We need a standard-size coreless digital steering servo for radio-controlled on-road cars and buggies. The buyer is a big car maker who fits one in each of its better kits, about 20,000 a year. They reopen the price every spring, so I want a works cost of €24 or less, with no hand-fitting that we'd have to defend each year. We have the usual small-mechanics works: moulding, presses, lathes, mills, gear cutting, a board line and assembly. Outside we can get castings, profiles, powder parts, springs, rubber, heat treatment, grinding and plating.

On 6 V it has to give 10.4 kg cm (1.02 N m) at stall and 0.10 s per 60°, quoted at running speed as everyone does. It should hold 0.26 N m for as long as the driver likes and draw no more than 3 A. Some cars run a 6.6 V pack. It should steer at least 40° each way, with no more than half a degree of free play at the horn. Expect -10 to 60 °C, dust and damp but no dunking, and kerb knocks coming back through the link.

It drops through a 41 x 21.5 mm opening in a 2 mm chassis plate and hangs on four rubber grommets with 5 mm necks, on 49.5 x 10 mm centres. The mounting face is 28 mm above the base, give or take half a millimetre. Keep the height under 50 mm with the horn on, and the mass under 75 g. Customers swap horns, so the shaft needs the common 23-tooth, 5.9 mm spline with an M3 thread. Our own horn should reach both ways, with link holes from 10 mm or less out to at least 17 mm. The lead ends in the usual three-way 2.54 mm plug.

The designer's answer:

**1. What the link and the opening ask**

The opening sets the body at 40.5 x 21 mm. I put the horn's holes at 10, 14 and 19.5 mm. At 1.02 N m the link then pulls 1.02 / 0.0195 = 52 N in the outer hole and 102 N in the inner one. The inner hole sizes the bearings: at 8.2 mm the link would pull 124 N, and stall alone would bring the lower bearing to its static rating. At stall, 6 V x 3 A = 18 W turns to heat, most of it in the motor.

**2. A narrow window for the gear ratio**

The largest sensible motor for this width is 17 mm across and 20 long: 5.6 mN m at stall, 28,500 rpm free. I allow 92% for the electronic bridge and 81% for the gears.

- Torque needs at least 1.02 / (0.0056 x 0.92 x 0.81) = 244:1.
- Speed, with about 9% lost to drag, allows at most 171,000°/s x 0.91 / 600 = 259:1.

I take 252:1.

**3. Four stages on three axes**

Three equal stages would need 6.3:1 each. With a 10-tooth pinion that means 63 teeth, or 18.9 mm at module 0.3, our finest hob. Two 1.5 mm walls leave only 18 mm. So there are four stages: 10:50, 11:49, 10:35 and 13:42.

Laid end to end, their centre distances add up to 38 mm before any gear radius, which is too long. I fold the train instead. The second gear turns above the motor, and the first and third share a pin 9 mm away. The output is 11 mm further on. The motor stands upright, so every gear is a plain spur gear.

**4. Tooth materials follow the load**

Starting from the motor and losing 5% a mesh, the tooth forces at stall are:

| Mesh | Force | Face | Wheel |
|---|---|---|---|
| Motor to first | 3.4 N | 1.5 mm | acetal |
| First to second | 15 N | 1.5 mm | brass |
| Second to third | 52 N | 1.8 mm | case-hardened 16MnCr5 |
| Third to output | 132 N | 4 mm | 42CrMo4, hardened teeth |

Contact pressure in the third mesh is √(30.5 N/mm x 115,000 / (π x 0.53 mm)), about 1,450 MPa. The last mesh comes to about 1,380 MPa in the same way. Soft steel won't last there, so all four of those gears are hardened. The first wheel carries so little that steel would be wasted. Moulding it in acetal round its steel pinion saves a hobbing and a press fit, which the price wants.

**5. Holding a shaft that is pulled sideways**

The link pulls 8.6 mm above the middle of the upper bearing. The lower bearing has to clear the first wheel. Placing it wholly under the output gear would lift the gear by 1.55 mm. I sink it into the gear instead, on a hollow spigot, and keep 8.35 mm between bearings.

At 1.02 N m, with the link in the inner hole and square to the horn, and the gear force added at the worst angle within 45° of neutral, the 6 x 12 x 3 upper bearing carries 239 N against a static rating of 295. The 6 x 10 x 3 lower one carries 195 N against 218, and about 200 N if the motor gives its full 1.05 N m on 6 V. On 6.6 V a cold motor would draw 6.6 x 0.92 / 2 Ω = 3.04 A, so the 3 A limit lets 5.6 mN m x 252 x 0.81 = 1.14 N m through, and that takes all 218 N. A 10 N wave washer takes up the end play.

Taking both stresses together, the shaft is weakest at the spline's 4.8 mm root round the M3 thread: 55 MPa in shear and 60 MPa in bending, or √(60² + 3 x 55²) = 113 MPa together. Hardened, this steel yields at about 900 MPa. Fatigue isn't shown: it has to be worked out with the notches of spline and O-ring groove before release.

**6. Feedback that doesn't share the gears' slack**

A magnet and sensor chip would need a second small board under the output. A 5 kΩ potentiometer is screwed under the deck and reads the output shaft directly through the hollow spigot. An acetal drive in the gear grips its blade between two sprung jaws, so the measurement has no backlash.

**7. Getting heat out of the motor**

An all-nylon case would be cheaper, but it would insulate the motor. The middle of the case is therefore aluminium 6063, with the motor in a 17.05 mm bore and heat-sink paste in the 0.05 mm of play. Die casting could add the mounting tabs, but it needs a costly die, and the bore has to be machined either way. Bore and pocket run straight through, so an extrusion suits. The tabs go on the nylon gear cover.

**8. One deck for everything that must line up**

A glass-filled nylon deck carries the motor, potentiometer, lower bearing and lower pin bushes. A hood over the motor pinion carries the second gear's pin. The upper seats are in the gear cover. Each piece has its seats milled in one set-up, to hold centres within ±0.03 mm.

The cover's skirt stops 0.15 mm short of the aluminium, so the four case screws clamp the deck and not the seam.

**9. Dust, lead and board**

An O-ring seals the shaft: 0.8 mm cord in a 0.65 mm gap, 19% squeeze. A rubber boot grips the three wires. It sits low so that the servo can be tilted into the opening. The board lies beside the motor, pressed against the aluminium by a foam pad. It limits the motor to 3 A and drops to 0.9 A after one second of stall. Two wires go to the motor and three to the potentiometer, and none crosses a moving joint.

**Making 20,000 a year**

- Gear cover, bottom cover, deck and horn: moulded PA6-GF30, with draft on the deep walls.
- Middle case: extruded, sawn, faced, bored, rebated at both ends, drilled and anodised.
- Output gear: metal injection moulded, because teeth, spline, slot and stop lug in one piece would take many cuts. Only the bearing seats are ground.
- Pinions: turned and hobbed from end to end. Turned-down teeth key the second and third wheels, which are turned, broached to match and hobbed.
- Pins: ground 100Cr6, in turned brass bushes.
- First wheel and potentiometer drive: moulded acetal.
- Control board: four-layer FR4, made on our board line.
- Lead boot: moulded NBR. Label and foam pad: die-cut.
- Bought: motor, potentiometer, bearings, wave washer, O-ring, screws and plug.

**Assembly and service**

1. Press the bushes into deck and cover. Bond the pinion to the motor, then screw motor and potentiometer under the deck.
2. Lower the deck into the middle case, the pasted motor entering its bore.
3. Tip the first gear in under the hood. Fit both pins and the second gear.
4. Press on the lower bearing, set the potentiometer to neutral, and fit the output gear with drive and washer.
5. Add the third gear, upper bearing, O-ring and gear cover. Crush ribs hold the cover while the case is turned over.
6. Solder the lead and the potentiometer's wires to the board, seat boot and board, solder on the motor's wires, and close with the bottom cover and four M2 x 28 screws.
7. Calibrate neutral, then fit label and horn.

For service, the same four screws release both covers; the horn comes off before the upper one.

**Check against the brief**

- Stall torque: not shown with the motor at 20 °C, as 5.6 mN m x 252 x 0.92 x 0.81 = 1.05 N m has only 3% in hand, on estimated losses. Missed when hot: at 60 °C the copper's resistance is 16% higher, which leaves 1.05 / 1.16 = 0.91 N m on 6 V. The motor needs a stronger magnet and a winding to suit, for the same speed and at least 5.6 x 1.02 / 0.91 = 6.3 mN m at 20 °C, plus whatever the magnet loses with heat. When cold, the 3 A limit then lets 5.6 mN m x 252 x 0.81 = 1.14 N m through to the bearings. That is only 12% above the need, and a hot magnet takes part of it, so the new motor must be tried at 60 °C.
- Speed: not yet certain. At running speed 60 / 620 = 0.097 s, but the 9% for drag is a guess and must be measured. At 12% the new motor would need a faster winding, which costs torque at 3 A. From rest the first 60° takes an estimated 0.14 s.
- Lasting 0.26 N m: needs 3 A x 0.26 / 1.14 = 0.68 A, or 0.9 W in the winding at 20 °C and 1.1 W at 60 °C. Temperature to be tested.
- 3 A, also on 6.6 V: to be tested. The board is set to chop the motor's current at 3 A.
- Travel: met, 45° each way under command, with stops at 90°.
- Free play: missed. The teeth alone give 0.49°, and pin play brings it to an estimated 0.7°. Closer meshes could bind, since the teeth aren't ground. Half a degree takes ground teeth and closer centres in the last two meshes, whose teeth give 0.44° of the play. Halving that leaves an estimated 0.7 - 0.22 = 0.48° with the centres on size. Centres 0.03 mm too wide add 2 x 0.03 x tan 20° / 8.4 mm, or 0.15°, in the last mesh alone, so teeth and centres need tighter limits than that, still to be worked out. Samples must then show it, dry and damp, since the nylon deck swells. The cost is still to be worked out: will the buyer pay for that, or take 0.7°? The model that follows still lacks the ground teeth and closer centres.
- Kerb knocks: missed in the inner hole, where stall alone takes 195 of the lower bearing's 218 N. The stronger motor, or today's on 6.6 V when cold, would pull 1.14 / 0.010 = 114 N there and take all 218 N, so that any knock, or a link out of square with the horn, goes past the rating. To be tested further out. The shaft needs larger bearings, sized for a knock measured at the link on top of the stronger motor's stall, and the last gears' teeth must be checked for the same knock. The deck's stops must make room, as they clear the lower bearing's hub by under 0.4 mm. The model that follows has neither these nor the stronger motor, and can't be released without them or before the buyer has answered on free play.
- -10 to 60 °C, dust and damp: to be tested. The case joints have lips but no gaskets, and must get them if dust or damp comes through.
- Opening: width met, 21 in 21.5 mm. Tilted in, the length needs an estimated 40.9 of the 41 mm, so it must be tried, and the boot made flatter if it catches. The blend under the tabs exceeds 41 mm only in its top 0.2 mm, where the grommets keep the plate away.
- Mounting: met, 5 mm holes for the grommets' necks at 49.5 x 10 mm, face 27.9 mm above the screw heads on which the servo stands.
- Height: met, 45.2 mm. Mass: met, 66 g with horn, by estimate.
- Spline, thread, horn holes and plug: met, with 23 teeth on 5.9 mm, M3, holes from 10 to 19.5 mm on both arms, and three ways at 2.54 mm.
- No hand-fitting: to be tested. The second and third pinions' bores close a little in hardening and pressing, so each is tried on a gauge pin.
- €24: not costed. That has to be done before release, with the stronger motor, larger bearings and ground teeth included. The extrusion, moulded first wheel, one-piece output gear and nylon covers serve it.

design.py (build123d, millimetres) builds the pieces and their assembly, and ends with product, the parts list, where each made piece names the folder of its shop programs. Its other words: bodies: what moves as one, the first standing still; joins: how the copies of a body hold; joints: a tree, each at 0 in the pose drawn; flexible: thin and springy; stops: copies that meet at the end of a range; couples: gears, screws, belts and cables; cables: drawn only; order: each copy with the way it comes from, and how far; show: about six seconds of the product at work; stands: false if it is held, hung or bolted down; mounted: what a wall, door or bench holds; yearly: how many are made in a year; spec: the ratings, loads, sizes and flows of such a product; turn: leaves its place by turning; drives: what moves each axis; tools: tool points with their payload; tolerances: datums, sizes and fits that matter, by piece. Part 1 of 2:

FILE: design.py
"""Standard-size coreless digital steering servo: 6 V, 10.4 kg cm, 0.10 s per 60 degrees."""

from functools import cache
from math import acos, atan2, cos, hypot, pi, radians, sin, tan
from typing import NamedTuple

from build123d import *


# ---- Case; heights count from the heads of the case screws
CASE_L, CASE_W, CASE_H, CASE_R = 40.5, 21, 38, 1.3
MIDDLE_L, MIDDLE_W = 40.3, 20.8
BOTTOM_Z, LOWER_SEAM, UPPER_SEAM = 0.5, 3.4, 23
DRAFT, EDGE_R, CORNER_R, SEAM_CHAMFER = 1, 0.25, 0.3, 0.2
SCREW_X, SCREW_Y, SCREW_HOLE = 17.9, 8.1, 2.3
CASE_SCREWS = [(sx * SCREW_X, sy * SCREW_Y) for sx in (-1, 1) for sy in (-1, 1)]
CASE_SCREW_D, CASE_SCREW_L, CASE_HEAD_D, CASE_HEAD_H = 2, 28, 3.4, 1.3
ROOM_L, ROOM_W, ROOM_R, POST_R = 38, 18.5, 1.2, 2  # the register that the four case pieces share
REBATE, REGISTER_PLAY, LEAD_IN = 1.3, 0.1, 0.3

# ---- Axes
OUTPUT_X = 9.4
CENTRE_X = OUTPUT_X - 11  # pin of the first and third gear
MOTOR_X = CENTRE_X - 9  # motor, and pin of the second gear
TRAVEL = 90  # each way from neutral, where the horn is square to the case
OFF_NEUTRAL = 19

# ---- Gear cover
TAB_L, TAB_Z, TAB_T, TAB_R, TAB_BLEND = 54.5, 27.9, 2.4, 1, 0.8
TAB_TOP = TAB_Z + TAB_T
MOUNT_X, MOUNT_Y, MOUNT_D, MOUNT_SLOT = 49.5, 10, 5, 3.6  # standard-size servo mount, for rubber grommets
RIB_T, RIB_NOSE, RIB_Z = 1.2, 0.7, 32.4
LEDGE_W, LEDGE_Z = 20.2, 31.5
STEP_X, STEP_W, STEP_Z = -19.7, 19.4, 33
SLOPE_FOOT_X, SLOPE_TOP_X, TOP_Z = -16, -13.7, 36.8
TOWER_R, TOWER_DRAFT = 10.4, 1.5
BOSS_R, BOSS_Z, CROWN_R = 6.7, 37.6, 5.6
GROOVE_R, GROOVE_PITCH, GROOVE_W, GROOVE_DEPTH, GROOVE_LAND, GROOVE_SPAN = 9.1, 2.7, 1.5, 0.3, 4.4, 17.8
LABEL_X, LABEL_L, LABEL_W, LABEL_R, LABEL_T = -8.6, 9.2, 18, 0.5, 0.1
SKIRT_Z = UPPER_SEAM + 0.15  # the skirt stands clear of the aluminium, so the case screws clamp the deck between the two, and the deck shuts the seam
COVER_WALL, COVER_LEDGE = 1.5, 0.6
CRUSH_R, CRUSH, LAND_L = 0.5, 0.04, 16  # crush ribs and two lands set the cover on the deck without play
PILOT_D, PILOT_TOP, PILOT_LEAD = 1.6, 30.1, 1.8  # the case screws form their own thread

# ---- Horn
HORN_L, HORN_W, HORN_T, HORN_TOP = 45.5, 12, 2.8, 45.2
HORN_HOLES, HORN_HOLE_D = (10, 14, 19.5), 1.5
HUB_D, HUB_Z, RECESS_D, RECESS_Z = 8.6, 38.3, 6.4, 42.7
SHAFT_TOP, SOCKET_MINOR_D = 41.5, 5.3


# ---- Gear train, 252:1
class Gear(NamedTuple):
    teeth: int
    module: float
    shift: float
    tip_d: float
    backlash: float = 0
    pressure_angle: float = 20

    @property
    def root_d(self):
        return self.module * (self.teeth + 2 * self.shift - 2.5)


MOTOR_PINION, FIRST_WHEEL = Gear(10, 0.3, 0.45, 3.85), Gear(50, 0.3, -0.45, 15.3, 0.06)  # module 0.3 is the finest hob
FIRST_PINION, SECOND_WHEEL = Gear(11, 0.3, 0.4, 4.14), Gear(49, 0.3, -0.4, 15, 0.05)
SECOND_PINION, THIRD_WHEEL = Gear(10, 0.4, 0.45, 5.12), Gear(35, 0.4, -0.45, 14.4, 0.04)
THIRD_PINION, OUTPUT_WHEEL = Gear(13, 0.4, 0.45, 6.36), Gear(42, 0.4, -0.45, 17.2, 0.05)
SPLINE = Gear(23, 0.24, -0.2, 5.9, 0, 30)  # 23-tooth servo spline
FINE_FACE, THIRD_FACE, OUTPUT_FACE, WEB_SINK = 1.5, 1.8, 4, 0.2
END_FLOAT, RUNNING_GAP = 0.15, 0.2  # a gear that rises by its float still clears its neighbour by the gap
WHEEL_GAP = END_FLOAT + RUNNING_GAP
SECOND_STUB_D, SECOND_STUB_L, THIRD_STUB_D, STUB_TIGHT = 4.2, 2.3, 5.4, 0.02  # turned-down teeth that key the wheels
THIRD_STUB_L = THIRD_FACE + RUNNING_GAP  # it stands proud and takes the thrust, so the wheel's teeth clear the flange of the second gear's bush
SECOND_HUB_D, SECOND_HOLLOW_D = 9.6, 7.6
PIN_D, PIN_PLAY, PIN_END_PLAY, PIN_CHAMFER = 2, 0.01, 0.2, 0.3  # the pins are snug in their bushes; only the gears have play
BORE_D = PIN_D + PIN_PLAY
BORE_CLOSURE = 0.01  # the quench and the pressed wheel close the second and third pinion's bore, which is too small to grind
HARD_BORE_D = BORE_D + BORE_CLOSURE
BUSH_D, BUSH_L, BUSH_TIGHT, FLANGE_D, FLANGE_T = 3.4, 1.3, 0.03, 4.4, 0.3  # the shank's knurl, drawn plain, bites into the nylon

# ---- Deck and the levels above it
DECK_Z, DECK_T, RIM_T, RIM_TOP = UPPER_SEAM - REBATE, 1.4, 0.9, 24.7
DECK_TOP = DECK_Z + DECK_T
SOLE_T, SOLE_X = 1.5, 0.5  # a sole thickens the deck under the output
DECK_REAR = ROOM_L / 2 - 0.2  # set back from the register, where the gate is trimmed
FIRST_Z = DECK_TOP + FLANGE_T
SECOND_Z = FIRST_Z + FINE_FACE + WHEEL_GAP
OUTPUT_Z = SECOND_Z + FINE_FACE + WHEEL_GAP
OUTPUT_TOP = OUTPUT_Z + OUTPUT_FACE
THIRD_Z = OUTPUT_TOP + 0.25  # the output is held up against its bearing, and can't rise
TRAIN_TOP = THIRD_Z + THIRD_STUB_L
THRUST_Z = TRAIN_TOP + END_FLOAT
BOSSES_Z = THRUST_Z + FLANGE_T
HOOD_D, HOOD_BORE, HOOD_ROOF, HOOD_TOP, WINDOW_R, WHEEL_GATE_R = 7, 4.6, 25.3, 27.8, 8.05, 4.1
POCKET = BUSH_L + 0.1
SECOND_PINION_Z = HOOD_TOP + FLANGE_T
STUB_Z = SECOND_PINION_Z + SECOND_STUB_L
PIN_TOP = BOSSES_Z + POCKET - PIN_END_PLAY

# ---- Output shaft
UPPER_BEARING, LOWER_BEARING = (6, 12, 3), (6, 10, 3)  # MR126 and MR106, static ratings 295 and 218 N: bore, outside, width
UPPER_Z, LOWER_Z = TRAIN_TOP + WHEEL_GAP, SECOND_Z + 0.1
UPPER_TOP, LOWER_TOP = UPPER_Z + UPPER_BEARING[2], LOWER_Z + LOWER_BEARING[2]
SHAFT_D, COLLAR_D, COLLAR_R, GEAR_HUB_D, RING_RELIEF_D, RING_RELIEF = UPPER_BEARING[0], 7, 0.5, 12.4, 10.4, 0.15
UPPER_SEAT_D, SPIGOT_D = SHAFT_D - 0.006, LOWER_BEARING[0] + 0.01  # g5 slides and the nylon spigot grips; both outer rings slide
WAVE_OD, WAVE_ID, WAVE_T, WAVE_H, WAVE_FREE, WAVES = 9.8, 7.6, 0.15, 0.3, 0.5, 3  # holds the output up against the cover's shoulder
RECESS_TOP = LOWER_TOP + WAVE_H
SEAL_D, SEAL_CORD, GLAND_Z, GLAND_W, LIP_D = 5, 0.8, 36.9, 1.1, 6.3  # O-ring 5 x 0.8 in a groove of the shaft: 19% squeeze, 70% fill
SLOT_W, SLOT_L, SLOT_DEPTH, BLADE_W, BLADE_L, BLADE_PLAY = 4, 5.4, 4.1, 1.6, 2.4, 0.2
DRIVE_L, DRIVE_TIGHT = 4.4, 0.08  # its ends are cut short, for the scar of the gate
JAW_L, JAW_W, JAW_SPAN, JAW_LEAD, JAW_SPRING = 3.2, 2.4, 3.4, 0.2, 0.07
STOP_W, STOP_R, STOP_RIB_L, STOP_RIB_T, STOP_RIB_Y, TIE_T = 2.4, 8.6, 4.8, 2, 7.45, 1.4
STOP_TOP = OUTPUT_Z - WHEEL_GAP
SPIGOT_FOOT_D, SHOULDER_D, PLINTH_D, PLINTH_TOP = 6.25, 7, 8.2, LOWER_Z - 0.4
HORN_SCREW_D, HORN_SCREW_L, TAP_DEPTH, TAP_DRILL_D, TAP_DRILL_DEPTH = 3, 6, 5.8, 2.5, 7

# ---- Motor and potentiometer
MOTOR_D, MOTOR_L, CAN_L, CAP_D, CAP_L, MOTOR_PLAY = 17, 20, 16.8, 14.4, 1.7, 0.05  # heat-sink paste fills the play
CAN_WALL, CUP_WALL, CUP_GAP, MAGNET_SINK = 1.6, 0.8, 0.25, 3.2  # the can returns the magnet's flux; cup and magnet end clear of the screws' tips
CAN_BORE = MOTOR_D - 2 * CAN_WALL
CUP_D = CAN_BORE - 2 * CUP_GAP
CUP_BORE = CUP_D - 2 * CUP_WALL
MAGNET_D = CUP_BORE - 2 * CUP_GAP
MOTOR_SHAFT_D, MOTOR_FLAT, MOTOR_PINION_L = 1.5, 0.15, 1.8
MOTOR_PINION_BORE = MOTOR_SHAFT_D + 0.02  # the flat drives it and retaining compound holds it, so the thin rim has no hoop stress
MOTOR_PILOT_D, MOTOR_PILOT_L, MOTOR_PILOT_PLAY, MOTOR_FLANGE = 5, 0.8, 0.02, 2.6
MOTOR_SCREW_D, MOTOR_SCREW_L, MOTOR_SCREW_Y = 1.6, 4, 5.5
MOTOR_PINION_Z = FIRST_Z - 0.15
TAG_X, TAG_Y, TAG_L = 4.5, 3, 1.3
POT_D, POT_H, POT_EAR_T, POT_SHAFT_D, POT_LUG_PITCH, POT_LUG_Y, POT_LUG_L = 10.5, 4.5, 0.6, 3, 2.5, 3, 2
POT_SCREW_D, POT_SCREW_L, POT_SCREW_X, POT_BOSS_D, POT_PILOT_D = 1.7, 6, 7.1, 3.5, 1.35
POT_Z, POT_PLAY, POT_COLLAR_T, POT_COLLAR_H = DECK_Z - SOLE_T, 0.06, 1, 1.2

# ---- Middle case, bottom cover, board and lead
RING_WALL, POCKET_INSET, POCKET_POST_R, LEDGE_X, LEDGE_SIZE = 1.1, 0.5, 3, 12.4, (1.6, 0.75)
FLOOR_T, LIP_T, LIP_H, NOTCH_R = 1, 0.9, 1, 1.9
FLOOR_Z = BOTTOM_Z + FLOOR_T
BOARD_X0, BOARD_X1, BOARD_W, BOARD_T, BOARD_CORNER_R = -1.7, 17.7, 18.1, 1, 3.2
BOARD_TOP = LOWER_SEAM + REBATE
BOARD_Z = BOARD_TOP - BOARD_T
PAD_X, PAD_L, PAD_W, PAD_R, PAD_T = 6.8, 7, 7, 1, 3.2
WIRE_D, LEAD_Z, BOOT_W, BOOT_TOP, BOOT_FLANGE, BOOT_SQUEEZE, BOOT_END_X = 1.3, 3, 6.4, 4.4, 0.9, 0.3, 22.4  # low, so that the case tilts into a 41 x 21.5 opening
BOOT_FLANGE_H, BOOT_NOSE_H, NOTCH_DRAFT = 4.4, 3.4, 4
PLUG_L, PLUG_W, PLUG_T, PLUG_PITCH, PLUG_AT = 14, 7.9, 2.7, 2.54, (9, 19)  # three-way servo plug
BOOT_NECK = (ROOM_L / 2 + BOOT_SQUEEZE / 2, CASE_L / 2 - BOOT_SQUEEZE / 2)
LEAD_PADS = [(16.2, 2.2 * k) for k in (-1, 0, 1)]  # ground, supply, signal
MOTOR_PADS = [(1, 2.4 * k) for k in (-1, 1)]
POT_PADS = [(11.6, 2 * k) for k in (-1, 0, 1)]

UP = (Align.CENTER, Align.CENTER, Align.MIN)
DOWN = (Align.CENTER, Align.CENTER, Align.MAX)


def level(z):
    return Plane.XY.offset(z)


def edges_at(part, z):
    return part.edges().filter_by(lambda e: all(abs((e @ t).Z - z) < 1e-4 for t in (0, 0.5, 1)))


def half_section(*corners):
    """A section to revolve about z, from its corners as (diameter, z)."""
    with BuildSketch(Plane.XZ) as section:
        Polygon(*[(d / 2, z) for d, z in corners], align=None)
    return section.sketch


def room(inset=0.0, post_r=None):
    """The inside of the case: a rectangle that dodges the four screw posts."""
    with BuildSketch() as outline:
        Rectangle(ROOM_L - 2 * inset, ROOM_W - 2 * inset)
        with Locations(*CASE_SCREWS):
            Circle(post_r or POST_R + inset, mode=Mode.SUBTRACT)
        fillet(outline.vertices(), max(ROOM_R - inset, 0.5))
    return outline.sketch


def toothed(gear, tip_d):
    """The outline that a round-nosed hob leaves, out to tip_d, with a tooth on +x."""
    z, m, alpha = gear.teeth, gear.module, radians(gear.pressure_angle)
    pitch_r, step = m * z / 2, 2 * pi / z
    nose = m * (pi / 4 - 1.25 * tan(alpha)) / tan(pi / 4 - alpha / 2)
    thickness = m * (pi / 2 + 2 * gear.shift * tan(alpha)) - gear.backlash

    def flank(r):
        roll = acos(pitch_r * cos(alpha) / r)
        return r, thickness / (2 * pitch_r) + tan(alpha) - alpha - tan(roll) + roll

    def root(normal):
        u, v = gear.backlash / 2 + nose * cos(normal), gear.root_d / 2 - pitch_r + nose * (1 - sin(normal))
        s = -v / tan(normal)
        return hypot(s, pitch_r + v), step / 2 - atan2(s, pitch_r + v) + (s - u) / pitch_r

    form_r = root(alpha)[0]
    side = [flank(form_r + (tip_d / 2 - form_r) * k / 4) for k in range(5)]
    foot = [side[0], root(radians(45))]
    gap = [*foot, (gear.root_d / 2, step / 2), *[(r, step - a) for r, a in reversed(foot)]]
    with BuildSketch() as outline:
        with BuildLine():
            for turn in (k * step for k in range(z)):
                place = lambda spots: [(r * cos(turn + a), r * sin(turn + a)) for r, a in spots]
                Spline(place([(r, -a) for r, a in side]))
                ThreePointArc(place([(tip_d / 2, k * side[-1][1]) for k in (-1, 0, 1)]))
                Spline(place(reversed(side)))
                Spline(place(gap))
        make_face()
    return outline.sketch


def tooth_gaps(gear, z=0):
    """What the hob takes from a blank."""
    with BuildSketch(level(z)) as gaps:
        Circle(gear.tip_d / 2 + 0.5)
        add(toothed(gear, gear.tip_d + 0.03), mode=Mode.SUBTRACT)
    return gaps.sketch


def keyed_hole(pinion, stub_d):
    """The broached hole that is pressed on a pinion's turned-down teeth."""
    return toothed(pinion._replace(backlash=STUB_TIGHT), stub_d - STUB_TIGHT)


def cross_recess(span, z):
    with BuildSketch(level(z)) as cross:
        Rectangle(span, span / 4)
        Rectangle(span / 4, span)
        Rectangle(span / 2.4, span / 2.4, rotation=45)
    return cross.sketch


# ------------------------------------------------------------------ case


def cover_grooves():
    """Three shallow arcs round the boss, broken by a land on the centre line; the first runs on round the tower."""
    arc_r = GROOVE_W**2 / (8 * GROOVE_DEPTH) + GROOVE_DEPTH / 2
    with BuildPart() as grooves:
        with BuildSketch(Plane.XZ):
            with Locations(*[(OUTPUT_X - GROOVE_R - k * GROOVE_PITCH, TOP_Z + arc_r - GROOVE_DEPTH) for k in range(3)]):
                Circle(arc_r)
        revolve(axis=Axis((OUTPUT_X, 0, 0), (0, 0, 1)))
        with BuildSketch(level(TOP_Z)):
            with Locations((LABEL_X + LABEL_L / 2 + 0.6, 0)):
                Rectangle(OUTPUT_X, GROOVE_SPAN, align=(Align.MIN, Align.CENTER))
            with Locations((OUTPUT_X, 0)):
                Circle(GROOVE_R + GROOVE_PITCH / 2)
                Rectangle(CASE_L, GROOVE_LAND, align=(Align.MAX, Align.CENTER), mode=Mode.SUBTRACT)
        extrude(amount=3, both=True, mode=Mode.INTERSECT)
    return grooves.part


def cover_hollow():
    """The room for the gears, with the bosses that hang into it."""
    low, ceiling = LEDGE_Z - COVER_WALL, TOP_Z - COVER_WALL
    front = COVER_LEDGE - ROOM_L / 2 + 0.2
    with BuildPart() as hollow:
        with BuildSketch(level(low)):
            with Locations((front, 0)):
                Rectangle(OUTPUT_X - front, STEP_W - 2 * COVER_WALL, align=(Align.MIN, Align.CENTER))
            with Locations(*CASE_SCREWS):
                Circle(POST_R + COVER_LEDGE + 0.2, mode=Mode.SUBTRACT)
        extrude(amount=ceiling - low, taper=DRAFT)
        with BuildSketch(Plane.XZ):
            step, lean = STEP_Z - COVER_WALL, COVER_WALL * 0.55
            Polygon((-CASE_L, step), (SLOPE_FOOT_X + lean, step), (SLOPE_TOP_X + lean, ceiling), (-CASE_L, ceiling), align=None)
        extrude(amount=CASE_W, both=True, mode=Mode.SUBTRACT)
        with BuildSketch(level(RIM_TOP)):
            with Locations((OUTPUT_X, 0)):
                Circle(OUTPUT_WHEEL.tip_d / 2 + 0.35)
        extrude(amount=ceiling - RIM_TOP, taper=DRAFT)
        # the ledge that bears on the deck's rim, and the register under it
        with BuildSketch(level(RIM_TOP)):
            add(room(COVER_LEDGE))
        extrude(amount=low - RIM_TOP, taper=DRAFT / 2)
        with BuildSketch(level(SKIRT_Z)):
            add(room())
        extrude(amount=RIM_TOP - SKIRT_Z)
        # bearing housing and two bush bosses, tied by a rib
        with BuildSketch(level(BOSSES_Z)):
            with Locations((OUTPUT_X, 0)):
                Circle(UPPER_BEARING[1] / 2 + 1.2)
            with Locations((CENTRE_X, 0), (MOTOR_X, 0)):
                Circle(BUSH_D / 2 + 1.1)
            with Locations((MOTOR_X, 0)):
                Rectangle(OUTPUT_X - MOTOR_X, RIB_T, align=(Align.MIN, Align.CENTER))
        extrude(amount=ceiling - BOSSES_Z, mode=Mode.SUBTRACT)
        with Locations((CENTRE_X, 0, BOSSES_Z), (MOTOR_X, 0, BOSSES_Z)):
            Cylinder(BUSH_D / 2, POCKET, align=UP)
        # the bearing's seat, a shoulder for its outer ring only, and the O-ring's bore with its lead-in
        seat_d, relief = UPPER_BEARING[1], UPPER_TOP + RING_RELIEF
        with Locations((OUTPUT_X, 0, 0)):
            add(revolve(half_section((0, BOSSES_Z), (seat_d + 3 * LEAD_IN, BOSSES_Z), (seat_d, BOSSES_Z + 1.5 * LEAD_IN), (seat_d, UPPER_TOP), (RING_RELIEF_D, UPPER_TOP),
                                     (RING_RELIEF_D, relief), (LIP_D + 0.5, relief), (LIP_D, relief + LEAD_IN), (LIP_D, CASE_H), (0, CASE_H)), mode=Mode.PRIVATE))
    return hollow.part


def crush_ribs():
    """A rib on each screw post, and a land on each long side of the register, where the wall springs; all have a lead-in."""
    proud, foot = REGISTER_PLAY + CRUSH, SKIRT_Z + LEAD_IN
    inward = (POST_R + proud - CRUSH_R) * cos(radians(45))
    with BuildPart() as ribs:
        rib = revolve(half_section((0, foot), (2 * (CRUSH_R - proud) - 0.1, foot), (2 * CRUSH_R, foot + 0.4), (2 * CRUSH_R, RIM_TOP), (0, RIM_TOP)), mode=Mode.PRIVATE)
        with GridLocations(2 * (SCREW_X - inward), 2 * (SCREW_Y - inward), 2, 2):
            add(rib)
        with BuildSketch(Plane.YZ):
            wall = ROOM_W / 2
            Polygon((wall, foot), (wall, RIM_TOP), (wall - proud, RIM_TOP), (wall - proud, foot + 0.4), align=None)
            mirror(about=Plane.YZ)
        extrude(amount=LAND_L / 2, both=True)
    return ribs.part


@cache
def make_gear_cover():
    with BuildPart() as cover:
        # raised deck with its sloped front and step, and the round tower
        with BuildSketch(level(TAB_TOP)):
            with Locations((STEP_X, 0)):
                Rectangle(OUTPUT_X - STEP_X, STEP_W, align=(Align.MIN, Align.CENTER))
        extrude(amount=TOP_Z - TAB_TOP, taper=TOWER_DRAFT)
        with BuildSketch(Plane.XZ):
            Polygon((-CASE_L, STEP_Z), (SLOPE_FOOT_X, STEP_Z), (SLOPE_TOP_X, TOP_Z), (-CASE_L, TOP_Z), align=None)
        extrude(amount=CASE_W, both=True, mode=Mode.SUBTRACT)
        buried = [*edges_at(cover, TAB_TOP), *cover.faces().sort_by(Axis.X)[-1].edges(), edges_at(cover, STEP_Z).sort_by(Axis.X)[-1]]
        fillet([e for e in cover.edges() if e not in buried], EDGE_R)
        with BuildSketch(level(TAB_TOP - EDGE_R)):
            with Locations((OUTPUT_X, 0)):
                Circle(TOWER_R)
        tower = extrude(amount=TOP_Z - TAB_TOP + EDGE_R, taper=TOWER_DRAFT, mode=Mode.PRIVATE)
        add(tower.fillet(EDGE_R, edges_at(tower, TOP_Z)))
        # ledge, tabs, the blend under them, and the skirt
        with BuildSketch(level(TAB_TOP)):
            RectangleRounded(CASE_L, LEDGE_W, 0.5)
        ledge = extrude(amount=LEDGE_Z - TAB_TOP, taper=DRAFT, mode=Mode.PRIVATE)
        add(ledge.fillet(EDGE_R, edges_at(ledge, LEDGE_Z)))
        with BuildSketch(level(TAB_Z)):
            RectangleRounded(TAB_L, CASE_W, TAB_R)
        tabs = extrude(amount=TAB_T, taper=DRAFT, mode=Mode.PRIVATE)
        add(tabs.fillet(EDGE_R, edges_at(tabs, TAB_TOP)))
        for drop, flare in ((1, 0), (0.6, 0.08), (0.25, 0.3), (0, 0.65)):
            with BuildSketch(level(TAB_Z - drop * TAB_BLEND)):
                RectangleRounded(CASE_L + 2 * flare * TAB_BLEND, CASE_W, CASE_R)
        loft()
        with BuildSketch(level(TAB_Z - TAB_BLEND)):
            RectangleRounded(CASE_L, CASE_W, CASE_R)
        extrude(amount=SKIRT_Z - TAB_Z + TAB_BLEND, taper=DRAFT)
        chamfer(edges_at(cover, SKIRT_Z), SEAM_CHAMFER)
        # four open mounting holes
        with BuildSketch(level(TAB_Z)):
            with GridLocations(MOUNT_X, MOUNT_Y, 2, 2):
                Circle(MOUNT_D / 2)
            with GridLocations(MOUNT_X + MOUNT_D, MOUNT_Y, 2, 2):
                Rectangle(MOUNT_D, MOUNT_SLOT)
        extrude(amount=TAB_T, mode=Mode.SUBTRACT)
        with Locations((0, 0, TAB_TOP)), GridLocations(MOUNT_X, MOUNT_Y, 2, 2):
            Cone(MOUNT_D / 2, MOUNT_D / 2 + 0.3, 0.3, align=DOWN, mode=Mode.SUBTRACT)
        # a rib on each tab
        with BuildSketch(Plane.XZ):
            nose, rear = TAB_L / 2 - 0.35, CASE_L / 2 - 0.5
            Polygon((-nose, TAB_TOP), (STEP_X + 0.5, TAB_TOP), (STEP_X + 0.5, RIB_Z), (0.3 - nose, TAB_TOP + RIB_NOSE), align=None)
            Polygon((nose, TAB_TOP), (nose - 0.3, TAB_TOP + RIB_NOSE), (rear, LEDGE_Z), (rear, TAB_TOP), align=None)
        extrude(amount=RIB_T / 2, both=True)
        # stepped boss round the output, the arcs, and the label's recess
        with Locations((OUTPUT_X, 0, TOP_Z)):
            Cylinder(BOSS_R, BOSS_Z - TOP_Z, align=UP)
        fillet(edges_at(cover, BOSS_Z), 0.6)
        with Locations((OUTPUT_X, 0, BOSS_Z)):
            Cylinder(CROWN_R, CASE_H - BOSS_Z, align=UP)
        fillet(edges_at(cover, CASE_H), 0.3)
        add(cover_grooves(), mode=Mode.SUBTRACT)
        with BuildSketch(level(TOP_Z)):
            with Locations((LABEL_X, 0)):
                RectangleRounded(LABEL_L + 0.2, LABEL_W + 0.2, 0.6)
        extrude(amount=-LABEL_T, mode=Mode.SUBTRACT)
        # the inside and the screws' pilot holes
        add(cover_hollow(), mode=Mode.SUBTRACT)
        chamfer(cover.faces().sort_by(Axis.Z)[0].inner_wires()[0].edges(), LEAD_IN)
        add(crush_ribs())
        with Locations((0, 0, SKIRT_Z)), Locations(*CASE_SCREWS):
            Cylinder(SCREW_HOLE / 2, PILOT_LEAD, align=UP, mode=Mode.SUBTRACT)
            Cylinder(PILOT_D / 2, PILOT_TOP - SKIRT_Z, align=UP, mode=Mode.SUBTRACT)
        with Locations((-SCREW_X, 0, PILOT_TOP)), GridLocations(0, 2 * SCREW_Y, 1, 2):
            Cone(PILOT_D / 2, PILOT_D / 2 - 0.1, STEP_Z - LEDGE_Z, align=UP, mode=Mode.SUBTRACT)
    return cover.part


@cache
def make_label():
    with BuildPart() as label:
        with BuildSketch():
            RectangleRounded(LABEL_L, LABEL_W, LABEL_R)
        extrude(amount=LABEL_T)
    return label.part


def middle_pocket():
    """The extruded void for potentiometer and board, with a rib on each side for the board to lie against."""
    with BuildSketch() as pocket:
        add(room(POCKET_INSET, POCKET_POST_R))
        with Locations((MOTOR_X, 0)):
            Circle((MOTOR_D + MOTOR_PLAY) / 2 + RING_WALL, mode=Mode.SUBTRACT)
            Rectangle(CASE_L, CASE_W, align=(Align.MAX, Align.CENTER), mode=Mode.SUBTRACT)
        fillet(pocket.vertices().group_by(Axis.X)[0], ROOM_R)
        with Locations((LEDGE_X, 0)), GridLocations(0, ROOM_W - 2 * POCKET_INSET, 1, 2):
            RectangleRounded(LEDGE_SIZE[0], 2 * LEDGE_SIZE[1], 0.5, mode=Mode.SUBTRACT)
    return pocket.sketch


@cache
def make_middle_case():
    """The aluminium heat sink."""
    with BuildPart() as case:
        with BuildSketch(level(LOWER_SEAM)):
            RectangleRounded(MIDDLE_L, MIDDLE_W, CASE_R)
        extrude(amount=UPPER_SEAM - LOWER_SEAM)
        chamfer([*edges_at(case, LOWER_SEAM), *edges_at(case, UPPER_SEAM)], SEAM_CHAMFER)
        # motor bore, pocket and screw holes
        with BuildSketch(level(LOWER_SEAM)):
            add(middle_pocket())
            with Locations((MOTOR_X, 0)):
                Circle((MOTOR_D + MOTOR_PLAY) / 2)
            with Locations(*CASE_SCREWS):
                Circle(SCREW_HOLE / 2)
        extrude(amount=UPPER_SEAM - LOWER_SEAM, mode=Mode.SUBTRACT)
        # a rebate at each end, and the upper part of the boot's notch
        with BuildSketch(level(LOWER_SEAM), level(DECK_Z)):
            add(room())
        extrude(amount=REBATE, mode=Mode.SUBTRACT)
        chamfer(case.faces().sort_by(Axis.Z)[-1].inner_wires().sort_by(SortBy.LENGTH)[-1].edges(), LEAD_IN)
        with Locations((MIDDLE_L / 2, 0, LOWER_SEAM)):
            Box(4, BOOT_W, BOOT_TOP - LOWER_SEAM, align=UP, mode=Mode.SUBTRACT)
    return case.part


BOTTOM_PARTING = LOWER_SEAM - 0.7


def boot_notch(length):
    """Through the bottom cover's rear wall, down to its floor."""
    foot = BOOT_W / 2 - (LOWER_SEAM - FLOOR_Z) * tan(radians(NOTCH_DRAFT))
    with BuildPart() as notch:
        with BuildSketch(Plane.YZ.offset(ROOM_L / 2 - 1)):
            Polygon((-foot, FLOOR_Z), (foot, FLOOR_Z), (BOOT_W / 2, LOWER_SEAM), (-BOOT_W / 2, LOWER_SEAM), align=None)
        extrude(amount=length)
    return notch.part


@cache
def make_bottom_cover():
    lip_in = REGISTER_PLAY + LIP_T
    with BuildPart() as cover:
        with BuildSketch(level(BOTTOM_PARTING)):
            RectangleRounded(CASE_L, CASE_W, CASE_R)
        extrude(amount=BOTTOM_Z - BOTTOM_PARTING, taper=DRAFT)
        fillet(edges_at(cover, BOTTOM_Z), 0.4)
        with BuildSketch(level(BOTTOM_PARTING)):
            RectangleRounded(CASE_L, CASE_W, CASE_R)
        extrude(amount=LOWER_SEAM - BOTTOM_PARTING, taper=22)
        # locating lip, which leaves room for board and boot
        with BuildSketch(level(LOWER_SEAM)):
            add(room(REGISTER_PLAY))
        extrude(amount=LIP_H)
        chamfer(edges_at(cover, LOWER_SEAM + LIP_H), 0.3)
        with BuildSketch(level(FLOOR_Z)) as tray:
            Rectangle(ROOM_L - 2 * lip_in, ROOM_W - 2 * lip_in)
            with Locations((ROOM_L / 2, 0)):
                Rectangle(ROOM_L / 2 - BOARD_X0 + 0.5, ROOM_W, align=(Align.MAX, Align.CENTER))
            with Locations(*CASE_SCREWS):
                Circle(POST_R + lip_in, mode=Mode.SUBTRACT)
            fillet(tray.vertices(), CORNER_R + 0.1)
        extrude(amount=LOWER_SEAM + LIP_H - FLOOR_Z, mode=Mode.SUBTRACT)
        fillet(edges_at(cover, FLOOR_Z), CORNER_R)
        add(boot_notch(3), mode=Mode.SUBTRACT)
        # open notches for the screw heads
        with BuildSketch():
            with GridLocations(2 * (SCREW_X + NOTCH_R), 2 * (SCREW_Y + NOTCH_R), 2, 2):
                RectangleRounded(4 * NOTCH_R, 4 * NOTCH_R, NOTCH_R)
        extrude(amount=CASE_HEAD_H, mode=Mode.SUBTRACT)
        with Locations(*CASE_SCREWS):
            Cylinder(SCREW_HOLE / 2, LOWER_SEAM, align=UP, mode=Mode.SUBTRACT)
    return cover.part


def deck_window():
    """Where the first wheel reaches the motor pinion; it is open downward so that the mould can form it."""
    with BuildPart() as window:
        with BuildSketch(level(DECK_Z)):
            with Locations((MOTOR_X, 0)):
                Circle(HOOD_D / 2 + 0.25)
        extrude(amount=HOOD_ROOF - DECK_Z, taper=3.2)
        with BuildSketch(level(DECK_Z)):
            with Locations((CENTRE_X, 0)):
                Circle(WINDOW_R + 0.05)
        extrude(amount=HOOD_ROOF - DECK_Z, taper=DRAFT, mode=Mode.INTERSECT)
    return window.part


@cache
def make_deck():
    """Carries motor, potentiometer, both gear pins and the lower bearing."""
    with BuildPart() as deck:
        with BuildSketch(level(DECK_Z)):
            add(room(REGISTER_PLAY))
            split(bisect_by=Plane.YZ.offset(DECK_REAR), keep=Keep.BOTTOM)
        extrude(amount=RIM_TOP - DECK_Z)
        with BuildSketch(level(DECK_TOP)):
            add(room(REGISTER_PLAY + RIM_T))
        extrude(amount=RIM_TOP - DECK_TOP, mode=Mode.SUBTRACT)
        fillet(edges_at(deck, DECK_TOP), CORNER_R)
        with BuildSketch(level(DECK_Z)):
            add(room(POCKET_INSET + 0.2, POCKET_POST_R + 0.2))
            split(bisect_by=Plane.YZ.offset(SOLE_X))
            with Locations((LEDGE_X, 0)), GridLocations(0, ROOM_W - 2 * POCKET_INSET, 1, 2):
                RectangleRounded(LEDGE_SIZE[0] + 0.6, 2 * LEDGE_SIZE[1] + 0.4, 0.7, mode=Mode.SUBTRACT)
        extrude(amount=-SOLE_T)
        # the pedestal's plinth, tied to two stop ribs, all clear of the first wheel
        stop_x = OUTPUT_X - STOP_W / 2
        with BuildSketch(level(DECK_TOP)):
            with Locations((stop_x, 0)):
                Rectangle(TIE_T, 2 * STOP_RIB_Y, align=(Align.MAX, Align.CENTER))
            with Locations((OUTPUT_X, 0)):
                Circle(PLINTH_D / 2)
            with Locations((CENTRE_X, 0)):
                Circle(WINDOW_R, mode=Mode.SUBTRACT)
        extrude(amount=PLINTH_TOP - DECK_TOP)
        with BuildSketch(level(DECK_TOP)):
            with Locations((stop_x, 0)), GridLocations(0, 2 * STOP_RIB_Y, 1, 2):
                Rectangle(STOP_RIB_L, STOP_RIB_T, align=(Align.MAX, Align.CENTER))
        extrude(amount=STOP_TOP - DECK_TOP)
        # hollow pedestal for the lower bearing, with a shoulder for its inner ring
        with BuildSketch(level(PLINTH_TOP)):
            with Locations((OUTPUT_X, 0)):
                Circle(SHOULDER_D / 2)
            with Locations((CENTRE_X, 0)):
                Circle(WINDOW_R, mode=Mode.SUBTRACT)
        extrude(amount=LOWER_Z - PLINTH_TOP)
        with Locations((OUTPUT_X, 0, DECK_TOP)):
            Cylinder(SPIGOT_FOOT_D / 2, LOWER_Z - DECK_TOP, align=UP)
            Cylinder(SPIGOT_D / 2, LOWER_TOP - DECK_TOP, align=UP)
        chamfer(edges_at(deck, LOWER_TOP), LEAD_IN)
        with BuildSketch(level(POT_Z)):
            with Locations((OUTPUT_X, 0)):
                Circle(POT_SHAFT_D / 2 + 0.2)
        extrude(amount=LOWER_TOP - POT_Z, taper=0.6, mode=Mode.SUBTRACT)
        # hood over the motor pinion, which carries the second gear's pin
        with BuildSketch(level(DECK_TOP)):
            with Locations((MOTOR_X, 0)):
                Circle(HOOD_D / 2)
        extrude(amount=HOOD_TOP - DECK_TOP, taper=DRAFT)
        with Locations((MOTOR_X, 0, DECK_Z)):
            Cylinder((MOTOR_PILOT_D + MOTOR_PILOT_PLAY) / 2, MOTOR_PILOT_L + 0.2, align=UP, mode=Mode.SUBTRACT)
            Cone(HOOD_BORE / 2, HOOD_BORE / 2 - 0.1, HOOD_ROOF - DECK_Z, align=UP, mode=Mode.SUBTRACT)
        add(deck_window(), mode=Mode.SUBTRACT)
        with BuildSketch(level(DECK_TOP)):  # room for the gate's scar on the first wheel
            with Locations((CENTRE_X, 0)):
                Circle(WHEEL_GATE_R + 0.8)
                Circle(WHEEL_GATE_R - 0.8, mode=Mode.SUBTRACT)
        extrude(amount=-FLANGE_T, mode=Mode.SUBTRACT)
        with Locations((MOTOR_X, 0, HOOD_TOP), (CENTRE_X, 0, DECK_TOP)):
            Hole(BUSH_D / 2, POCKET)
        with Locations((MOTOR_X, 0, DECK_TOP)), GridLocations(0, 2 * MOTOR_SCREW_Y, 1, 2):
            Hole(MOTOR_SCREW_D / 2 + 0.15, DECK_T)
        # a collar that centres the potentiometer, and the bosses for its ears
        bore, low = POT_D + POT_PLAY, POT_Z - POT_COLLAR_H
        outside = bore + 2 * POT_COLLAR_T
        with Locations((OUTPUT_X, 0, 0)):
            add(revolve(half_section((bore, POT_Z), (bore, low + LEAD_IN), (bore + 2 * LEAD_IN, low), (outside, low), (outside, POT_Z)), mode=Mode.PRIVATE))
        with Locations((OUTPUT_X, 0, POT_Z - POT_H)), GridLocations(2 * POT_SCREW_X, 0, 2, 1):
            Cone(POT_BOSS_D / 2 - 0.06, POT_BOSS_D / 2, POT_H, align=UP)
            Cylinder(POT_PILOT_D / 2, POT_SCREW_L, align=UP, mode=Mode.SUBTRACT)
    return deck.part


@cache
def make_horn():
    under = HORN_TOP - HORN_T
    with BuildPart() as horn:
        with BuildSketch(level(under)):
            SlotOverall(HORN_L, HORN_W)
        extrude(amount=HORN_T, taper=DRAFT)
        with BuildSketch(level(under)):
            Circle(HUB_D / 2)
        extrude(amount=HUB_Z - under, taper=DRAFT)
        fillet(edges_at(horn, under).sort_by(SortBy.LENGTH).filter_by(lambda e: e.is_closed), CORNER_R)
        with Locations((0, 0, HORN_TOP)):
            CounterBoreHole(HORN_SCREW_D / 2 + 0.1, RECESS_D / 2, HORN_TOP - RECESS_Z, HORN_TOP - HUB_Z)
        fillet(edges_at(horn, HORN_TOP), 0.4)
        fillet(edges_at(horn, RECESS_Z).sort_by(SortBy.RADIUS)[-1], CORNER_R)
        with Locations(*[(side * r, 0, HORN_TOP) for r in HORN_HOLES for side in (-1, 1)]):
            CounterSinkHole(HORN_HOLE_D / 2, HORN_HOLE_D / 2 + 0.2, HORN_T, 90)
        # socket for the 23-tooth spline, with a lead-in
        with BuildSketch(level(HUB_Z)):
            add(toothed(SPLINE, SPLINE.tip_d + 0.02), rotation=-90)
            Circle(SOCKET_MINOR_D / 2)
        extrude(amount=SHAFT_TOP - HUB_Z, mode=Mode.SUBTRACT)
        with Locations((0, 0, HUB_Z)):
            Cone(SHAFT_D / 2 + 0.1, SOCKET_MINOR_D / 2 - 0.1, 0.55, align=UP, mode=Mode.SUBTRACT)
    return horn.part


# ------------------------------------------------------------------ gear train

BREAK = 0.1  # on turned edges


def blank(bore_d, *steps, lead=0.15):
    """The corners (diameter, z) of a bored blank whose outside is steps of (diameter, length), from z = 0 up."""
    top = sum(length for _, length in steps)
    outside, z = [], 0
    for k, (d, length) in enumerate(steps):
        low = k == 0 or steps[k - 1][0] < d
        high = k == len(steps) - 1 or steps[k + 1][0] < d
        outside += [(d - 2 * lead, z), (d, z + lead)] if low else [(d, z)]
        z += length
        outside += [(d, z - lead), (d - 2 * lead, z)] if high else [(d, z)]
    return [(bore_d, 0), *outside, (bore_d, top)]


MOTOR_PINION_BLANK = blank(0, (MOTOR_PINION.tip_d, MOTOR_PINION_L), lead=BREAK)
FIRST_PINION_BLANK = blank(BORE_D, (FIRST_PINION.tip_d, OUTPUT_Z - FIRST_Z), lead=BREAK)
SECOND_PINION_BLANK = blank(HARD_BORE_D, (SECOND_STUB_D, SECOND_STUB_L), (SECOND_PINION.tip_d, TRAIN_TOP - STUB_Z))
THIRD_PINION_BLANK = blank(HARD_BORE_D, (THIRD_PINION.tip_d, THIRD_Z - OUTPUT_Z), (THIRD_STUB_D, THIRD_STUB_L))
SECOND_WHEEL_BLANK = blank(0, (SECOND_WHEEL.tip_d, FINE_FACE), (SECOND_HUB_D, STUB_Z - SECOND_Z - FINE_FACE), lead=BREAK)
THIRD_WHEEL_BLANK = blank(0, (THIRD_WHEEL.tip_d, THIRD_FACE), lead=BREAK)
BUSH_BLANK = blank(PIN_D, (FLANGE_D, FLANGE_T), (BUSH_D + BUSH_TIGHT, BUSH_L), lead=BREAK)
SECOND_HOLLOW = SECOND_PINION_Z + FLANGE_T - SECOND_Z


def hobbed(corners, gear):
    with BuildPart() as pinion:
        revolve(half_section(*corners))
        extrude(tooth_gaps(gear), amount=corners[-1][1], mode=Mode.SUBTRACT)
    return pinion.part


def flatted(d):
    """The section of the motor's shaft, and of the pinion's bore."""
    with BuildSketch() as section:
        Circle(d / 2)
        split(bisect_by=Plane.YZ.offset(d / 2 - MOTOR_FLAT), keep=Keep.BOTTOM)
    return section.sketch


@cache
def make_motor_pinion():
    with BuildPart() as pinion:
        add(hobbed(MOTOR_PINION_BLANK, MOTOR_PINION))
        extrude(flatted(MOTOR_PINION_BORE), amount=MOTOR_PINION_L, mode=Mode.SUBTRACT)
    return pinion.part


@cache
def make_first_pinion():
    return hobbed(FIRST_PINION_BLANK, FIRST_PINION)


@cache
def make_second_pinion():
    return hobbed(SECOND_PINION_BLANK, SECOND_PINION)


@cache
def make_third_pinion():
    return hobbed(THIRD_PINION_BLANK, THIRD_PINION)


@cache
def make_first_wheel():
    """The hybrid gear: a resin wheel moulded round the teeth of its steel pinion."""
    with BuildPart() as wheel:
        extrude(toothed(FIRST_WHEEL, FIRST_WHEEL.tip_d), amount=FINE_FACE)
        with BuildSketch(level(0), level(FINE_FACE - WEB_SINK)):
            Circle(FIRST_WHEEL.root_d / 2 - 1)
            Circle(FIRST_PINION.tip_d / 2 + 1.3, mode=Mode.SUBTRACT)
        extrude(amount=WEB_SINK, mode=Mode.SUBTRACT)
        fillet([*edges_at(wheel, WEB_SINK), *edges_at(wheel, FINE_FACE - WEB_SINK)], 0.15)
        add(make_first_pinion(), mode=Mode.SUBTRACT)
        Cylinder(BORE_D / 2 + 0.1, FINE_FACE, align=UP, mode=Mode.SUBTRACT)
    return wheel.part


@cache
def make_second_wheel():
    """Its raised hub is hollow, and covers the hood over the motor pinion."""
    with BuildPart() as wheel:
        revolve(half_section(*SECOND_WHEEL_BLANK))
        Cylinder(SECOND_HOLLOW_D / 2, SECOND_HOLLOW, align=UP, mode=Mode.SUBTRACT)
        extrude(tooth_gaps(SECOND_WHEEL), amount=FINE_FACE, mode=Mode.SUBTRACT)
        extrude(keyed_hole(SECOND_PINION, SECOND_STUB_D), amount=STUB_Z - SECOND_Z, mode=Mode.SUBTRACT)
    return wheel.part


@cache
def make_third_wheel():
    with BuildPart() as wheel:
        revolve(half_section(*THIRD_WHEEL_BLANK))
        extrude(tooth_gaps(THIRD_WHEEL), amount=THIRD_FACE, mode=Mode.SUBTRACT)
        extrude(keyed_hole(THIRD_PINION, THIRD_STUB_D), amount=THIRD_FACE, mode=Mode.SUBTRACT)
    return wheel.part


@cache
def make_output_gear():
    """Wheel, shaft, spline and stop lug in one."""
    with BuildPart() as gear:
        revolve(half_section((0, LOWER_Z), (GEAR_HUB_D, LOWER_Z), (GEAR_HUB_D, OUTPUT_Z), (COLLAR_D, OUTPUT_Z), (COLLAR_D, UPPER_Z), (UPPER_SEAT_D, UPPER_Z), (UPPER_SEAT_D, HUB_Z),
                             (SPLINE.tip_d, HUB_Z), (SPLINE.tip_d, SHAFT_TOP - LEAD_IN), (SPLINE.tip_d - 2 * LEAD_IN, SHAFT_TOP), (0, SHAFT_TOP)))
        extrude(tooth_gaps(SPLINE, HUB_Z), amount=SHAFT_TOP - HUB_Z, mode=Mode.SUBTRACT)
        with BuildSketch(level(OUTPUT_Z)):
            add(toothed(OUTPUT_WHEEL, OUTPUT_WHEEL.tip_d))
        extrude(amount=OUTPUT_FACE)
        fillet(edges_at(gear, OUTPUT_TOP).filter_by(lambda e: e.is_closed), COLLAR_R)
        # underneath: the stop lug, the lower bearing's seat, and the slot for the potentiometer's drive
        with BuildSketch(level(LOWER_Z)):
            Rectangle(2 * STOP_R, STOP_W, align=(Align.MIN, Align.CENTER))
            Circle(STOP_R, mode=Mode.INTERSECT)
        extrude(amount=OUTPUT_Z - LOWER_Z)
        seat_d = LOWER_BEARING[1]
        revolve(half_section((0, LOWER_Z), (seat_d + 2 * LEAD_IN, LOWER_Z), (seat_d, LOWER_Z + LEAD_IN), (seat_d, RECESS_TOP), (0, RECESS_TOP)), mode=Mode.SUBTRACT)
        with BuildSketch(level(RECESS_TOP)):
            SlotOverall(SLOT_L, SLOT_W)
        extrude(amount=SLOT_DEPTH, mode=Mode.SUBTRACT)
        # the O-ring's groove, and the tapped hole for the horn screw
        revolve(half_section((SEAL_D, GLAND_Z), (COLLAR_D, GLAND_Z), (COLLAR_D, GLAND_Z + GLAND_W), (SEAL_D, GLAND_Z + GLAND_W)), mode=Mode.SUBTRACT)
        drilled, tapped = SHAFT_TOP - TAP_DRILL_DEPTH, SHAFT_TOP - TAP_DEPTH
        revolve(half_section((0, SHAFT_TOP), (HORN_SCREW_D, SHAFT_TOP), (HORN_SCREW_D, tapped), (TAP_DRILL_D, tapped),
                             (TAP_DRILL_D, drilled), (0, drilled - 0.3 * TAP_DRILL_D)), mode=Mode.SUBTRACT)
    return gear.part


def drive_slit():
    """Between the jaws: narrowest just behind their lead-in."""
    free = (BLADE_W + BLADE_PLAY) / 2
    side = [(free, 0), (BLADE_W / 2 - JAW_SPRING, JAW_LEAD), (free, 2 * JAW_LEAD), (free, SLOT_DEPTH)]
    with BuildPart() as slit:
        with BuildSketch(Plane.YZ):
            Polygon(*side, *[(-y, z) for y, z in reversed(side)], align=None)
        extrude(amount=JAW_W / 2, both=True)
    return slit.part


@cache
def make_potentiometer_drive():
    """Its head is pressed into the output gear's slot. Two springy jaws, drawn free, hold the blade's flats with 2.4 N each:
    the feedback has no backlash, and the blade slides under 1 N, so no more thrust than that reaches the wiper."""
    with BuildPart() as drive:
        with BuildSketch(level(JAW_L)):
            SlotOverall(SLOT_L + DRIVE_TIGHT, SLOT_W + DRIVE_TIGHT)
        extrude(amount=SLOT_DEPTH - JAW_L)
        chamfer(edges_at(drive, SLOT_DEPTH), 0.2)
        Box(DRIVE_L, SLOT_L, SLOT_DEPTH, align=UP, mode=Mode.INTERSECT)
        Box(JAW_W, JAW_SPAN, JAW_L, align=UP)
        add(drive_slit(), mode=Mode.SUBTRACT)
    return drive.part


@cache
def make_bush():
    with BuildPart() as bush:
        revolve(half_section(*BUSH_BLANK))
    return bush.part


def pin(d, length):
    with BuildPart() as part:
        Cylinder(d / 2, length, align=UP)
        chamfer(part.edges().filter_by(GeomType.CIRCLE), PIN_CHAMFER)
    return part.part


CENTRE_PIN_L, SECOND_PIN_L = PIN_TOP - DECK_Z, PIN_TOP - HOOD_TOP + POCKET


def make_centre_pin():
    """Passes through the deck, and stands on the wall of the motor's bore."""
    return pin(PIN_D, CENTRE_PIN_L)


def make_second_pin():
    return pin(PIN_D, SECOND_PIN_L)


# ------------------------------------------------------------------ board and lead


def board_outline():
    with BuildSketch() as outline:
        with Locations((BOARD_X0, 0)):
            Rectangle(BOARD_X1 - BOARD_X0, BOARD_W, align=(Align.MIN, Align.CENTER))
        with Locations((SCREW_X + BOARD_CORNER_R, 0)), GridLocations(0, 2 * (SCREW_Y + BOARD_CORNER_R), 1, 2):
            RectangleRounded(4 * BOARD_CORNER_R, 4 * BOARD_CORNER_R, 1.5, mode=Mode.SUBTRACT)
    return outline.sketch


@cache
def make_board():
    with BuildPart() as board:
        extrude(board_outline(), amount=BOARD_T)
    return board.part


@cache
def make_foam_pad():
    """At its free thickness: the bottom cover squeezes it by nearly a third, and it holds the board against its ledges."""
    with BuildPart() as pad:
        with BuildSketch():
            RectangleRounded(PAD_L, PAD_W, PAD_R)
        extrude(amount=PAD_T)
    return pad.part


@cache
def make_boot():
    """Grips the three wires. It is drawn free: bottom cover and middle case squeeze its neck, and its two flanges pinch their wall."""
    inner, outer = BOOT_NECK
    height = BOOT_TOP - FLOOR_Z + BOOT_SQUEEZE
    with BuildPart() as boot:
        with Locations((inner, 0, FLOOR_Z)):
            Box(outer - inner, BOOT_W + 2 * BOOT_SQUEEZE, height, align=(Align.MIN, Align.CENTER, Align.MIN))
        with BuildSketch(Plane.YZ.offset(inner - BOOT_FLANGE)):
            with Locations((0, FLOOR_Z)):
                RectangleRounded(BOOT_W + 2 * BOOT_FLANGE, height, 0.6, align=(Align.CENTER, Align.MIN))
        with BuildSketch(Plane.YZ.offset(outer)):
            with Locations((0, LEAD_Z)):
                RectangleRounded(BOOT_W + 2 * BOOT_FLANGE, BOOT_FLANGE_H, 0.6)
        extrude(amount=BOOT_FLANGE)
        with BuildSketch(Plane.YZ.offset(outer + BOOT_FLANGE)):
            with Locations((0, LEAD_Z)):
                RectangleRounded(BOOT_W, BOOT_NOSE_H, 1.2)
        extrude(amount=BOOT_END_X - outer - BOOT_FLANGE, taper=14)
        with BuildSketch(Plane.YZ.offset(BOOT_END_X)):
            with Locations((0, LEAD_Z)):
                SlotOverall(3 * WIRE_D, WIRE_D)
        extrude(amount=inner - BOOT_FLANGE - BOOT_END_X, mode=Mode.SUBTRACT)
    return boot.part


# ------------------------------------------------------------------ bought pieces


def make_plug():
    """Three sockets at 2.54 with the supply in the middle; two bevelled edges are its key."""
    with BuildPart() as plug:
        Box(PLUG_L, PLUG_W, PLUG_T, align=(Align.MAX, Align.CENTER, Align.MIN))
        chamfer(plug.edges().filter_by(Axis.X).group_by(Axis.Z)[-1], 0.6)
        with Locations((-PLUG_L, 0, PLUG_T / 2)), GridLocations(0, PLUG_PITCH, 1, 3):
            Box(12, 1, 1, mode=Mode.SUBTRACT)
        with Locations((-PLUG_L / 2, 0, PLUG_T)), GridLocations(0, PLUG_PITCH, 1, 3):
            Box(4, 1.4, 0.4, align=DOWN, mode=Mode.SUBTRACT)
    return plug.part

def make_motor_can():
    """Steel shell, with the front flange and the bearing tube that carries the magnet; its face is z = 0."""
    bore = MOTOR_SHAFT_D + 0.06
    with BuildPart() as can:
        revolve(half_section((bore, MOTOR_PILOT_L), (MOTOR_PILOT_D - 0.4, MOTOR_PILOT_L), (MOTOR_PILOT_D, MOTOR_PILOT_L - 0.2), (MOTOR_PILOT_D, 0), (MOTOR_D - 0.6, 0), (MOTOR_D, -0.3),
                             (MOTOR_D, 0.3 - CAN_L), (MOTOR_D - 0.6, -CAN_L), (CAN_BORE, -CAN_L), (CAN_BORE, -MOTOR_FLANGE), (4, -MOTOR_FLANGE), (4, -13.5), (bore, -13.5)))
        with GridLocations(0, 2 * MOTOR_SCREW_Y, 1, 2):
            Hole(MOTOR_SCREW_D / 2, MOTOR_FLANGE)
    return can.part


def make_motor_magnet():
    with BuildPart() as magnet:
        revolve(half_section((4, -MAGNET_SINK), (MAGNET_D, -MAGNET_SINK), (MAGNET_D, -13.5), (4, -13.5)))
    return magnet.part


def make_motor_end_cap():
    """Carries the two brushes and their solder tags."""
    rear = -CAN_L - CAP_L
    with BuildPart() as cap:
        revolve(half_section((0, -MOTOR_L), (6, -MOTOR_L), (6, rear), (CAP_D, rear), (CAP_D, -CAN_L), (CAN_BORE, -CAN_L), (CAN_BORE, -15.6),
                             (CUP_BORE, -15.6), (CUP_BORE, rear + 0.8), (2, rear + 0.8), (2, rear - 0.7), (0, rear - 0.7)))
        with Locations((0, 0, rear + 0.8)), GridLocations(0, 3.5, 1, 2):
            Box(8, 0.4, 1.6, align=UP)
        with Locations((TAG_X, 0, rear)), GridLocations(0, 2 * TAG_Y, 1, 2):
            Box(0.3, 1.6, TAG_L, align=DOWN)
    return cap.part


def make_motor_rotor():
    """Shaft, commutator, and the self-supporting copper cup on its disc."""
    tip = MOTOR_PINION_Z + MOTOR_PINION_L - DECK_Z
    with BuildPart() as rotor:
        revolve(half_section((0, tip), (MOTOR_SHAFT_D - 0.3, tip), (MOTOR_SHAFT_D, tip - 0.15), (MOTOR_SHAFT_D, -13.7), (3, -13.7), (3, -14), (CUP_BORE, -14),
                             (CUP_BORE, -MAGNET_SINK), (CUP_D, -MAGNET_SINK), (CUP_D, -15), (3, -15), (3, -17.5), (MOTOR_SHAFT_D, -17.5), (MOTOR_SHAFT_D, -19), (0, -19)))
        with Locations((MOTOR_SHAFT_D / 2 - MOTOR_FLAT, 0, tip)):
            Box(1, MOTOR_SHAFT_D, MOTOR_PINION_L + 0.2, align=(Align.MIN, Align.CENTER, Align.MAX), mode=Mode.SUBTRACT)
    return rotor.part


def make_potentiometer():
    """Its face is z = 0; two ears and three lugs are at the back."""
    back = -POT_H - POT_EAR_T
    with BuildPart() as pot:
        Cylinder(POT_D / 2, -back, align=DOWN)
        with BuildSketch(level(back)):
            SlotCenterToCenter(2 * POT_SCREW_X, POT_BOSS_D)
            with GridLocations(2 * POT_SCREW_X, 0, 2, 1):
                Circle(POT_SCREW_D / 2 + 0.15, mode=Mode.SUBTRACT)
        extrude(amount=POT_EAR_T)
        with Locations((0, POT_LUG_Y, back)), GridLocations(POT_LUG_PITCH, 0, 3, 1):
            Box(1.2, 0.3, POT_LUG_L, align=DOWN)
        revolve(half_section((0, 0), (POT_SHAFT_D + 0.06, 0), (POT_SHAFT_D + 0.06, -2.4), (8.4, -2.4), (8.4, -3.6), (0, -3.6)), mode=Mode.SUBTRACT)
    return pot.part


def make_potentiometer_shaft():
    """Wiper disc and shaft, whose two flats enter the drive in the output gear."""
    flats = LOWER_TOP - POT_Z
    with BuildPart() as shaft:
        revolve(half_section((0, -3.55), (8, -3.55), (8, -2.45), (POT_SHAFT_D, -2.45), (POT_SHAFT_D, flats), (0, flats)))
        with BuildSketch(level(flats)):
            Circle(POT_SHAFT_D / 2)
            Rectangle(2 * POT_SHAFT_D, BLADE_W, mode=Mode.INTERSECT)
        extrude(amount=BLADE_L)
        chamfer(shaft.faces().sort_by(Axis.Z)[-1].edges(), 0.3)
    return shaft.part


def inner_ring(bore, outside, width):
    with BuildPart() as ring:
        Cylinder(bore / 2 + (outside - bore) / 8, width, align=UP)
        Cylinder(bore / 2, width, align=UP, mode=Mode.SUBTRACT)
    return ring.part


def outer_ring(bore, outside, width):
    """With its balls and their cage or shields as one recessed band."""
    walls = (outside - bore) / 4
    band, inside = outside - walls, bore + walls + 0.1
    with BuildPart() as ring:
        revolve(half_section((inside, 0.15), (band, 0.15), (band, 0), (outside - 0.2, 0), (outside, 0.1),
                             (outside, width - 0.1), (outside - 0.2, width), (band, width), (band, width - 0.15), (inside, width - 0.15)))
    return ring.part


def make_o_ring():
    with BuildPart() as ring:
        Torus((SEAL_D + SEAL_CORD) / 2, SEAL_CORD / 2)
    return ring.part


def make_wave_washer():
    """At its working height."""
    rise, turns = (WAVE_H - WAVE_T) / 2, [radians(10 * k) for k in range(36)]
    rims = [Edge.make_spline([(d / 2 * cos(a), d / 2 * sin(a), rise * (1 + cos(WAVES * a))) for a in turns], periodic=True) for d in (WAVE_ID, WAVE_OD)]
    with BuildPart() as washer:
        extrude(Face.make_surface_from_curves(*rims), amount=WAVE_T, dir=(0, 0, 1))
    return washer.part


def screw(d, length, head_d, head_h, point=0.0):
    """A pan head with a cross recess; the head bears on z = 0."""
    with BuildPart() as part:
        Cylinder(head_d / 2, head_h, align=UP)
        fillet(edges_at(part, head_h), min(0.55 * head_h, 0.2 * head_d))
        extrude(cross_recess(0.56 * head_d, head_h), amount=-0.6 * head_h, mode=Mode.SUBTRACT)
        tip = [(0.2 * d, -length), (d, point - length)] if point else [(0.76 * d, -length), (d, 0.12 * d - length)]
        revolve(half_section((0, 0), (0, -length), *tip, (d, 0)))
    return part.part


# ------------------------------------------------------------------ assembly


def mesh_angle(gear, angle, mate, toward):
    """The angle at which mate, which lies in the direction toward, meshes with a gear that stands at angle."""
    return toward + 180 - 180 / mate.teeth + (toward - angle) * gear.teeth / mate.teeth


THIRD_ANGLE = mesh_angle(OUTPUT_WHEEL, OFF_NEUTRAL, THIRD_PINION, 180)
SECOND_ANGLE = mesh_angle(THIRD_WHEEL, THIRD_ANGLE, SECOND_PINION, 180)
FIRST_ANGLE = mesh_angle(SECOND_WHEEL, SECOND_ANGLE, FIRST_PINION, 0)
MOTOR_ANGLE = mesh_angle(FIRST_WHEEL, FIRST_ANGLE, MOTOR_PINION, 180)
HORN_ANGLE = 90 + OFF_NEUTRAL


def at(x, z, angle=0, y=0):
    return Location((x, y, z), (0, 0, angle))


def inverted(x, z, y=0):
    return Location((x, y, z), (180, 0, 0))


def on_output(radius, angle, z):
    return [OUTPUT_X + radius * cos(radians(angle)), radius * sin(radians(angle)), z]


if __name__ == "__main__":
    bush = make_bush()
    case_screw = screw(CASE_SCREW_D, CASE_SCREW_L, CASE_HEAD_D, CASE_HEAD_H)
    motor_screw = screw(MOTOR_SCREW_D, MOTOR_SCREW_L, 3.2, 1.3)
    pot_screw = screw(POT_SCREW_D, POT_SCREW_L, 3.2, 1.4, point=1.36)
    assembly = Compound(children=[
        at(0, 0) * make_middle_case(),  # Middle case-1
        at(0, 0) * make_gear_cover(),  # Gear cover-1
